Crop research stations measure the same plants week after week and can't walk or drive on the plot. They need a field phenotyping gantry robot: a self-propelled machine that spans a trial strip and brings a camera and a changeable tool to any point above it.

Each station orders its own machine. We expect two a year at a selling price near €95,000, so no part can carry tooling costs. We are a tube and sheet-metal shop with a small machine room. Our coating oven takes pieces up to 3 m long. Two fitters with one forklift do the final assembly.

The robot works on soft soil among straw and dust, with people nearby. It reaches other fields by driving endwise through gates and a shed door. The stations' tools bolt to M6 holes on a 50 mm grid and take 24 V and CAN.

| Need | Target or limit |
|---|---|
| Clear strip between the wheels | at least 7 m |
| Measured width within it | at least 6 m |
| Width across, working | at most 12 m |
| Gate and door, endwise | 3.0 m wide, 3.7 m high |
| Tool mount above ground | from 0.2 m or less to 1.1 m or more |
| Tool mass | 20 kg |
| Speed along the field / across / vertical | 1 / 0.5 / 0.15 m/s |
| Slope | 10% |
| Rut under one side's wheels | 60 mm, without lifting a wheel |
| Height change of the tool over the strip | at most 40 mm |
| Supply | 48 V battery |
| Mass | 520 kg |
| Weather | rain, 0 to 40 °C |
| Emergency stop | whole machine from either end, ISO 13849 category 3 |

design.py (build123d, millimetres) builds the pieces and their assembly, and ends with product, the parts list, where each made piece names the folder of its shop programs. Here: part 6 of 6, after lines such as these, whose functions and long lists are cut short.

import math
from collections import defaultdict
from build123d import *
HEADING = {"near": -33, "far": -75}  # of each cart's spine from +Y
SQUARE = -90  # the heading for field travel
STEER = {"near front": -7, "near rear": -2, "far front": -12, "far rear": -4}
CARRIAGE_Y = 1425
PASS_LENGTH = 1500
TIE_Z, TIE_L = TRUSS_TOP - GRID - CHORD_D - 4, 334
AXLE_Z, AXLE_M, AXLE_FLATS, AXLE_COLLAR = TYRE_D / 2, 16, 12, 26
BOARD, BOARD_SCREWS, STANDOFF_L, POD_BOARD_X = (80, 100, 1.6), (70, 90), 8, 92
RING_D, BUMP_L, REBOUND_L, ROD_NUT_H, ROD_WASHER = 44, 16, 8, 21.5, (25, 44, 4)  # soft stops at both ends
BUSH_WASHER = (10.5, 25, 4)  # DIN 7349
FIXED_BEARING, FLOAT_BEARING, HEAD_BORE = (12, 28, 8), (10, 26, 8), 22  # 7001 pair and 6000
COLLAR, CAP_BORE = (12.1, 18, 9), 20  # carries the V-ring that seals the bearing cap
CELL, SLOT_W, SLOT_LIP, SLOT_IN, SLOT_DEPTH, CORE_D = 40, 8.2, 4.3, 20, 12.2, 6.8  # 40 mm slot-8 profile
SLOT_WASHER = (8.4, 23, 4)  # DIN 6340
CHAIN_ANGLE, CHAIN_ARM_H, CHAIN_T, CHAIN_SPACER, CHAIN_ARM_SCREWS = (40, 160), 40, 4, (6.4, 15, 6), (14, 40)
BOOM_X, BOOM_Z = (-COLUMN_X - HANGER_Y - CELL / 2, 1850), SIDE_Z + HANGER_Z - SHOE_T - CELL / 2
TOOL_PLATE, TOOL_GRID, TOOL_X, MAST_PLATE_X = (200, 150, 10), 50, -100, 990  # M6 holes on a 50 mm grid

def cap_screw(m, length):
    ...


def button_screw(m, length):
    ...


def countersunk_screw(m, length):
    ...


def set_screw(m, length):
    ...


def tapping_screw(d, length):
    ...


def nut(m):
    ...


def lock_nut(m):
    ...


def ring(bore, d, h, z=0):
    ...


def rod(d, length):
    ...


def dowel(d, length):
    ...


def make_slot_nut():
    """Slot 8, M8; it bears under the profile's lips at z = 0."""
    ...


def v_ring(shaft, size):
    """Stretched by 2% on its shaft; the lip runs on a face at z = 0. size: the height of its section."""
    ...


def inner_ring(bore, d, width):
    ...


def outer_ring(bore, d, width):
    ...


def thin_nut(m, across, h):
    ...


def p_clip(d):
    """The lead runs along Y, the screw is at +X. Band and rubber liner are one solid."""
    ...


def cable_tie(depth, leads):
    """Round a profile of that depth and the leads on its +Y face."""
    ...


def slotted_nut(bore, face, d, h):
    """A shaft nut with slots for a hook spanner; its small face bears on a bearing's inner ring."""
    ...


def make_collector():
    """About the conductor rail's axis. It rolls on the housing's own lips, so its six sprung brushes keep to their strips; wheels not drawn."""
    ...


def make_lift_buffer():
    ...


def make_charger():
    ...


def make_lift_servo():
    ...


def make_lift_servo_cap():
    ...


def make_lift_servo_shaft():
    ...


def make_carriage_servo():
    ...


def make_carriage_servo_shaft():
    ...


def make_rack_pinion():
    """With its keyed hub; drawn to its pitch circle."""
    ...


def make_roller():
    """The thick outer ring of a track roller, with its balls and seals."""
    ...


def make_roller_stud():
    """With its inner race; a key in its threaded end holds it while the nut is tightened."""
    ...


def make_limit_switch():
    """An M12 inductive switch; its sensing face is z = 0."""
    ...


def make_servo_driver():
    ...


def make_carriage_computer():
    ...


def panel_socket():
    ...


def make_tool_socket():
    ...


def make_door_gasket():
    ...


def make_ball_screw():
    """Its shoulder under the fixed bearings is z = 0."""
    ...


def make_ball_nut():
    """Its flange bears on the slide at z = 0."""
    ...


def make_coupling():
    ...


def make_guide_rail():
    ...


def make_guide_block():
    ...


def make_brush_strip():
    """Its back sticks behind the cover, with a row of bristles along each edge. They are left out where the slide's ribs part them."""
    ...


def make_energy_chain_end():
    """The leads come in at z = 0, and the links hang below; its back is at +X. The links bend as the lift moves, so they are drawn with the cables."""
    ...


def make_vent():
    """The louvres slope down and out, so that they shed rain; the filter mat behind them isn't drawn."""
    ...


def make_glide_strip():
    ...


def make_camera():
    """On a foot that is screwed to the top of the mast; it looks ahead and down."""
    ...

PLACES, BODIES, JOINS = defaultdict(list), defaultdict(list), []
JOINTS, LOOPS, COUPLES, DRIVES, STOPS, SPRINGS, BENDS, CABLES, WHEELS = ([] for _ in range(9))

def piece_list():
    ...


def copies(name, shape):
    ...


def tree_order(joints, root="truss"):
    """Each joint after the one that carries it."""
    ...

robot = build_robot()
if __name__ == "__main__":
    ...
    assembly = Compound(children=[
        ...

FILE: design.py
        *copies("Charger", make_charger()),  # Charger
        *copies("Collector", make_collector()),  # Collector
        *copies("Roller", make_roller()),  # Roller
        *copies("Roller stud", make_roller_stud()),  # Roller stud
        *copies("Bush washer", ring(*BUSH_WASHER)),  # Bush washer
        *copies("Carriage servo", make_carriage_servo()),  # Carriage servo
        *copies("Carriage servo shaft", make_carriage_servo_shaft()),  # Carriage servo shaft
        *copies("Rack pinion", make_rack_pinion()),  # Rack pinion
        *copies("Limit switch", make_limit_switch()),  # Limit switch
        *copies("Switch nut", thin_nut(12, 17, 4)),  # Switch nut
        *copies("P-clip 3", p_clip(3)),  # P-clip 3
        *copies("P-clip 7", p_clip(7)),  # P-clip 7
        *copies("P-clip 9", p_clip(9)),  # P-clip 9
        *copies("P-clip 14", p_clip(14)),  # P-clip 14
        *copies("Energy chain end", make_energy_chain_end()),  # Energy chain end
        *copies("Chain spacer", ring(*CHAIN_SPACER)),  # Chain spacer
        *copies("Door gasket", make_door_gasket()),  # Door gasket
        *copies("Servo driver", make_servo_driver()),  # Servo driver
        *copies("Carriage computer", make_carriage_computer()),  # Carriage computer
        *copies("Vent", make_vent()),  # Vent
        *copies("Payload socket", panel_socket()),  # Payload socket
        *copies("Guide block", make_guide_block()),  # Guide block
        *copies("Guide rail", make_guide_rail()),  # Guide rail
        *copies("Ball screw", make_ball_screw()),  # Ball screw
        *copies("Ball nut", make_ball_nut()),  # Ball nut
        *copies("Heel bearing outer", outer_ring(*FLOAT_BEARING)),  # Heel bearing outer
        *copies("Heel bearing inner", inner_ring(*FLOAT_BEARING)),  # Heel bearing inner
        *copies("Head bearing outer", outer_ring(*FIXED_BEARING)),  # Head bearing outer
        *copies("Head bearing inner", inner_ring(*FIXED_BEARING)),  # Head bearing inner
        *copies("Screw nut", slotted_nut(FIXED_BEARING[0], 17, 21, 8)),  # Screw nut
        *copies("V-ring", v_ring(COLLAR[1], 4)),  # V-ring
        *copies("Coupling", make_coupling()),  # Coupling
        *copies("Lift servo", make_lift_servo()),  # Lift servo
        *copies("Lift servo cap", make_lift_servo_cap()),  # Lift servo cap
        *copies("Lift servo shaft", make_lift_servo_shaft()),  # Lift servo shaft
        *copies("Lift buffer", make_lift_buffer()),  # Lift buffer
        *copies("Brush strip", make_brush_strip()),  # Brush strip
        *copies("Glide strip", make_glide_strip()),  # Glide strip
        *copies("Slot washer", ring(*SLOT_WASHER)),  # Slot washer
        *copies("Slot nut", make_slot_nut()),  # Slot nut
        *copies("Tool socket", make_tool_socket()),  # Tool socket
        *copies("Hanger cable tie", cable_tie(2 * CELL, 2)),  # Hanger cable tie
        *copies("Camera", make_camera()),  # Camera
        *copies("Boom cable tie", cable_tie(CELL, 1)),  # Boom cable tie
        *copies("Button screw M4x8", button_screw(4, 8)),  # Button screw M4x8
        *copies("Button screw M4x10", button_screw(4, 10)),  # Button screw M4x10
        *copies("Button screw M5x8", button_screw(5, 8)),  # Button screw M5x8

        *copies("Button screw M5x12", button_screw(5, 12)),  # Button screw M5x12
        *copies("Button screw M5x16", button_screw(5, 16)),  # Button screw M5x16
        *copies("Button screw M5x20", button_screw(5, 20)),  # Button screw M5x20
        *copies("Button screw M6x10", button_screw(6, 10)),  # Button screw M6x10
        *copies("Button screw M6x12", button_screw(6, 12)),  # Button screw M6x12
        *copies("Button screw M6x16", button_screw(6, 16)),  # Button screw M6x16
        *copies("Button screw M6x20", button_screw(6, 20)),  # Button screw M6x20
        *copies("Button screw M8x12", button_screw(8, 12)),  # Button screw M8x12
        *copies("Button screw M8x20", button_screw(8, 20)),  # Button screw M8x20
        *copies("Button screw M8x55", button_screw(8, 55)),  # Button screw M8x55
        *copies("Button screw M8x60", button_screw(8, 60)),  # Button screw M8x60
        *copies("Button screw M8x65", button_screw(8, 65)),  # Button screw M8x65
        *copies("Button screw M8x75", button_screw(8, 75)),  # Button screw M8x75
        *copies("Button screw M10x65", button_screw(10, 65)),  # Button screw M10x65
        *copies("Cap screw M3x6", cap_screw(3, 6)),  # Cap screw M3x6
        *copies("Cap screw M4x12", cap_screw(4, 12)),  # Cap screw M4x12
        *copies("Cap screw M4x16", cap_screw(4, 16)),  # Cap screw M4x16
        *copies("Cap screw M4x20", cap_screw(4, 20)),  # Cap screw M4x20
        *copies("Cap screw M5x16", cap_screw(5, 16)),  # Cap screw M5x16
        *copies("Cap screw M5x20", cap_screw(5, 20)),  # Cap screw M5x20
        *copies("Cap screw M5x80", cap_screw(5, 80)),  # Cap screw M5x80
        *copies("Cap screw M6x12", cap_screw(6, 12)),  # Cap screw M6x12
        *copies("Cap screw M6x20", cap_screw(6, 20)),  # Cap screw M6x20
        *copies("Cap screw M6x25", cap_screw(6, 25)),  # Cap screw M6x25
        *copies("Cap screw M8x25", cap_screw(8, 25)),  # Cap screw M8x25
        *copies("Cap screw M8x50", cap_screw(8, 50)),  # Cap screw M8x50
        *copies("Cap screw M8x70", cap_screw(8, 70)),  # Cap screw M8x70
        *copies("Cap screw M10x25", cap_screw(10, 25)),  # Cap screw M10x25
        *copies("Cap screw M10x30", cap_screw(10, 30)),  # Cap screw M10x30
        *copies("Cap screw M10x90", cap_screw(10, 90)),  # Cap screw M10x90
        *copies("Countersunk screw M5x12", countersunk_screw(5, 12)),  # Countersunk screw M5x12
        *copies("Countersunk screw M8x20", countersunk_screw(8, 20)),  # Countersunk screw M8x20
        *copies("Countersunk screw M8x25", countersunk_screw(8, 25)),  # Countersunk screw M8x25
        *copies("Dowel pin 6x16", dowel(6, 16)),  # Dowel pin 6x16
        *copies("Dowel pin 8x14", dowel(8, 14)),  # Dowel pin 8x14
        *copies("Lock nut M4", lock_nut(4)),  # Lock nut M4
        *copies("Lock nut M5", lock_nut(5)),  # Lock nut M5
        *copies("Lock nut M6", lock_nut(6)),  # Lock nut M6
        *copies("Lock nut M8", lock_nut(8)),  # Lock nut M8
        *copies("Lock nut M10", lock_nut(10)),  # Lock nut M10
        *copies("Lock nut M12", lock_nut(12)),  # Lock nut M12
        *copies("Lock nut M16", lock_nut(16)),  # Lock nut M16
        *copies("Lock nut M24", lock_nut(24)),  # Lock nut M24
        *copies("Nut M24", nut(24)),  # Nut M24
        *copies("Set screw M4x8", set_screw(4, 8)),  # Set screw M4x8
        *copies("Set screw M6x10", set_screw(6, 10)),  # Set screw M6x10
        *copies("Set screw M8x10", set_screw(8, 10)),  # Set screw M8x10
        *copies("Standoff M3x8", ring(3, 4.2, STANDOFF_L)),  # Standoff M3x8
        *copies("Tapping screw 4.2x9.5", tapping_screw(4.2, 9.5)),  # Tapping screw 4.2x9.5
        *copies("Threaded rod M8x334", rod(8, -TIE_L)),  # Threaded rod M8x334
        *copies("Threaded rod M24x600", rod(24, -600)),  # Threaded rod M24x600
        *copies("Washer M24", ring(*ROD_WASHER)),  # Washer M24
    ])

    product = {
        "name": "Wide-span field gantry robot",
        "yearly": 2,
        "pieces": piece_list(),
        "bodies": dict(BODIES),
        "joins": JOINS,
        # Dowel holes are reamed through both pieces, screwed together and set; they then stay together as a marked set.
        "tolerances": {"together": [[column, end] for column in ("Column", "Chain column") for end in ("Head block", "Heel block")]},
        "joints": tree_order(JOINTS),
        "stops": STOPS,
        "loops": LOOPS,
        "couples": COUPLES,
        "springs": SPRINGS,
        "bends": BENDS,
        "drives": DRIVES,
        "rolls": {"along": [1, 0, 0], "wheels": WHEELS[4:]},
        "tools": [{"on": "Tool plate-1", "at": [TOOL_X, CARRIAGE_Y, BOOM_Z - CELL / 2 - TOOL_PLATE[2]], "payload_kg": 20}],
        "carries": [{"on": ["Tool plate-1"], "newtons": 200}],
        # Rails of each cart
        #   48 V, 80 A: battery > fuse > isolator > two contactors in series > distribution block, in 16 mm2. The far battery has a 6 A charger on its deck, the near one a socket for such a charger.
        #   24 V, 3 A: isolator > 10 A fuse > converter > 3 A fuse on the cart board, so that the logic stays on after a stop. It takes 1.9 A.
        #   4 hub motors, 7 A (15 A peak), with Hall sensors and brakes: 2 wheel drivers, each fed through a 30 A fuse in 6 mm2 down its kingpin; a black motor lead and a red brake lead to each axle.
        #   2 steering motors, 2.5 A (7 A peak), with their own drivers, encoders and brakes: 48 V through 10 A fuses in 1.5 mm2; enable and CAN from bus 3 and 4, which run on to the wheel drivers.
        #   Swivel encoder: bus 1. Satellite receiver with its radio, on the far cart: bus 2. Computer and safety relay: a socket each. Steering sensors: switch 1 and 2.
        # Stop, for the whole machine: two channels throughout, ISO 13849 category 3
        #   Each cart's safety relay reads both contacts of its stop button and of its radio stop, in leads of their own with no 24 V beside the button's, and with test pulses that find a short.
        #   Over the stop link, on two pulsed channels each way, it tells the other cart's relay that these are closed. So either button, either radio stop or a broken link stops both carts.
        #   Two outputs feed one contactor each, a third enables bus 3 and 4, a fourth closes the carriage's stop pair. With 48 V and enable gone, every brake falls.
        #   Power comes back only when the reset button is pressed and let go, and only if both mirror contacts show that neither contactor has welded. The board can ask for a stop, never for a start.
        # Data
        #   Trunk CAN, 125 kbit/s, between the three computers: far cart > CAN link > near cart > conductor rail > carriage. It ends in 120 ohm on the far cart's board, which alone has the jumper,
        #   and on the carriage board. The rail beyond the collector is a stub of 7 m at most, where 22 are allowed.
        #   Each cart has a CAN of its own, 250 kbit/s: a star of leads under 5 m, with 60 ohm at its middle on the board. The carriage's, 1 Mbit/s and under 0.5 m, keeps the lift screws in step inside its box.
        # Rails of the carriage
        #   48 V, 50 A: fuse in the near cart's block > 10 mm2 up the post > conductor rail > collector > distribution block. All drives at their peak and a full tool load take 40 A.
        #   3 servos, 10 A (30 A peak in the phases), with brakes and encoders: 3 servo drivers on bus 1 to 3; an orange motor and brake lead and a blue encoder lead to each.
        #   24 V, 3 A: logic converter > 3 A fuse on the carriage board > computer > camera; 6 limit switches on switch 1 to 6, behind a 0.5 A fuse.
        #   The board's own 24 V goes out on the rail's stop pair, through the near cart's safety relay, and comes back as the drivers' enable and brake supply.
        #   24 V, 10 A in all: tool converter, which limits its current > 1.5 mm2 > two payload sockets and the tool socket on the boom, each with the computer's third CAN. A stop cuts it with the 48 V.
        #   The camera's and the tool's lead are chain cables, and reach the lift through the energy chain.
        # No two sockets of a board take the same plug unless their pins are the same, and each CAN pair has a TVS array at its socket.
        # Both carts have the same board, so the near one leaves bus 2 free and the far one the rail's socket. The boards' lamps are for service, with the lid off.
        "cables": CABLES,
        "order": robot.steps,
        "show": [
            {"move": {**{f"{cart} swivel": SQUARE - heading for cart, heading in HEADING.items()}, **{f"{name} steering": -angle for name, angle in STEER.items()}}, "seconds": 1},
            {"move": {"carriage": 3200, "lift": -800}, "seconds": 1.5},
            {"move": {"roll": PASS_LENGTH, **{wheel: math.degrees(PASS_LENGTH / AXLE_Z) for wheel, _ in WHEELS[:4]}}, "seconds": 1.5},
            {"move": {"carriage": 6400}, "seconds": 1.5},
            {"move": {"lift": 0}, "seconds": 1},
        ],
        "spec": {"grams": 520000, "volts": 48},
    }
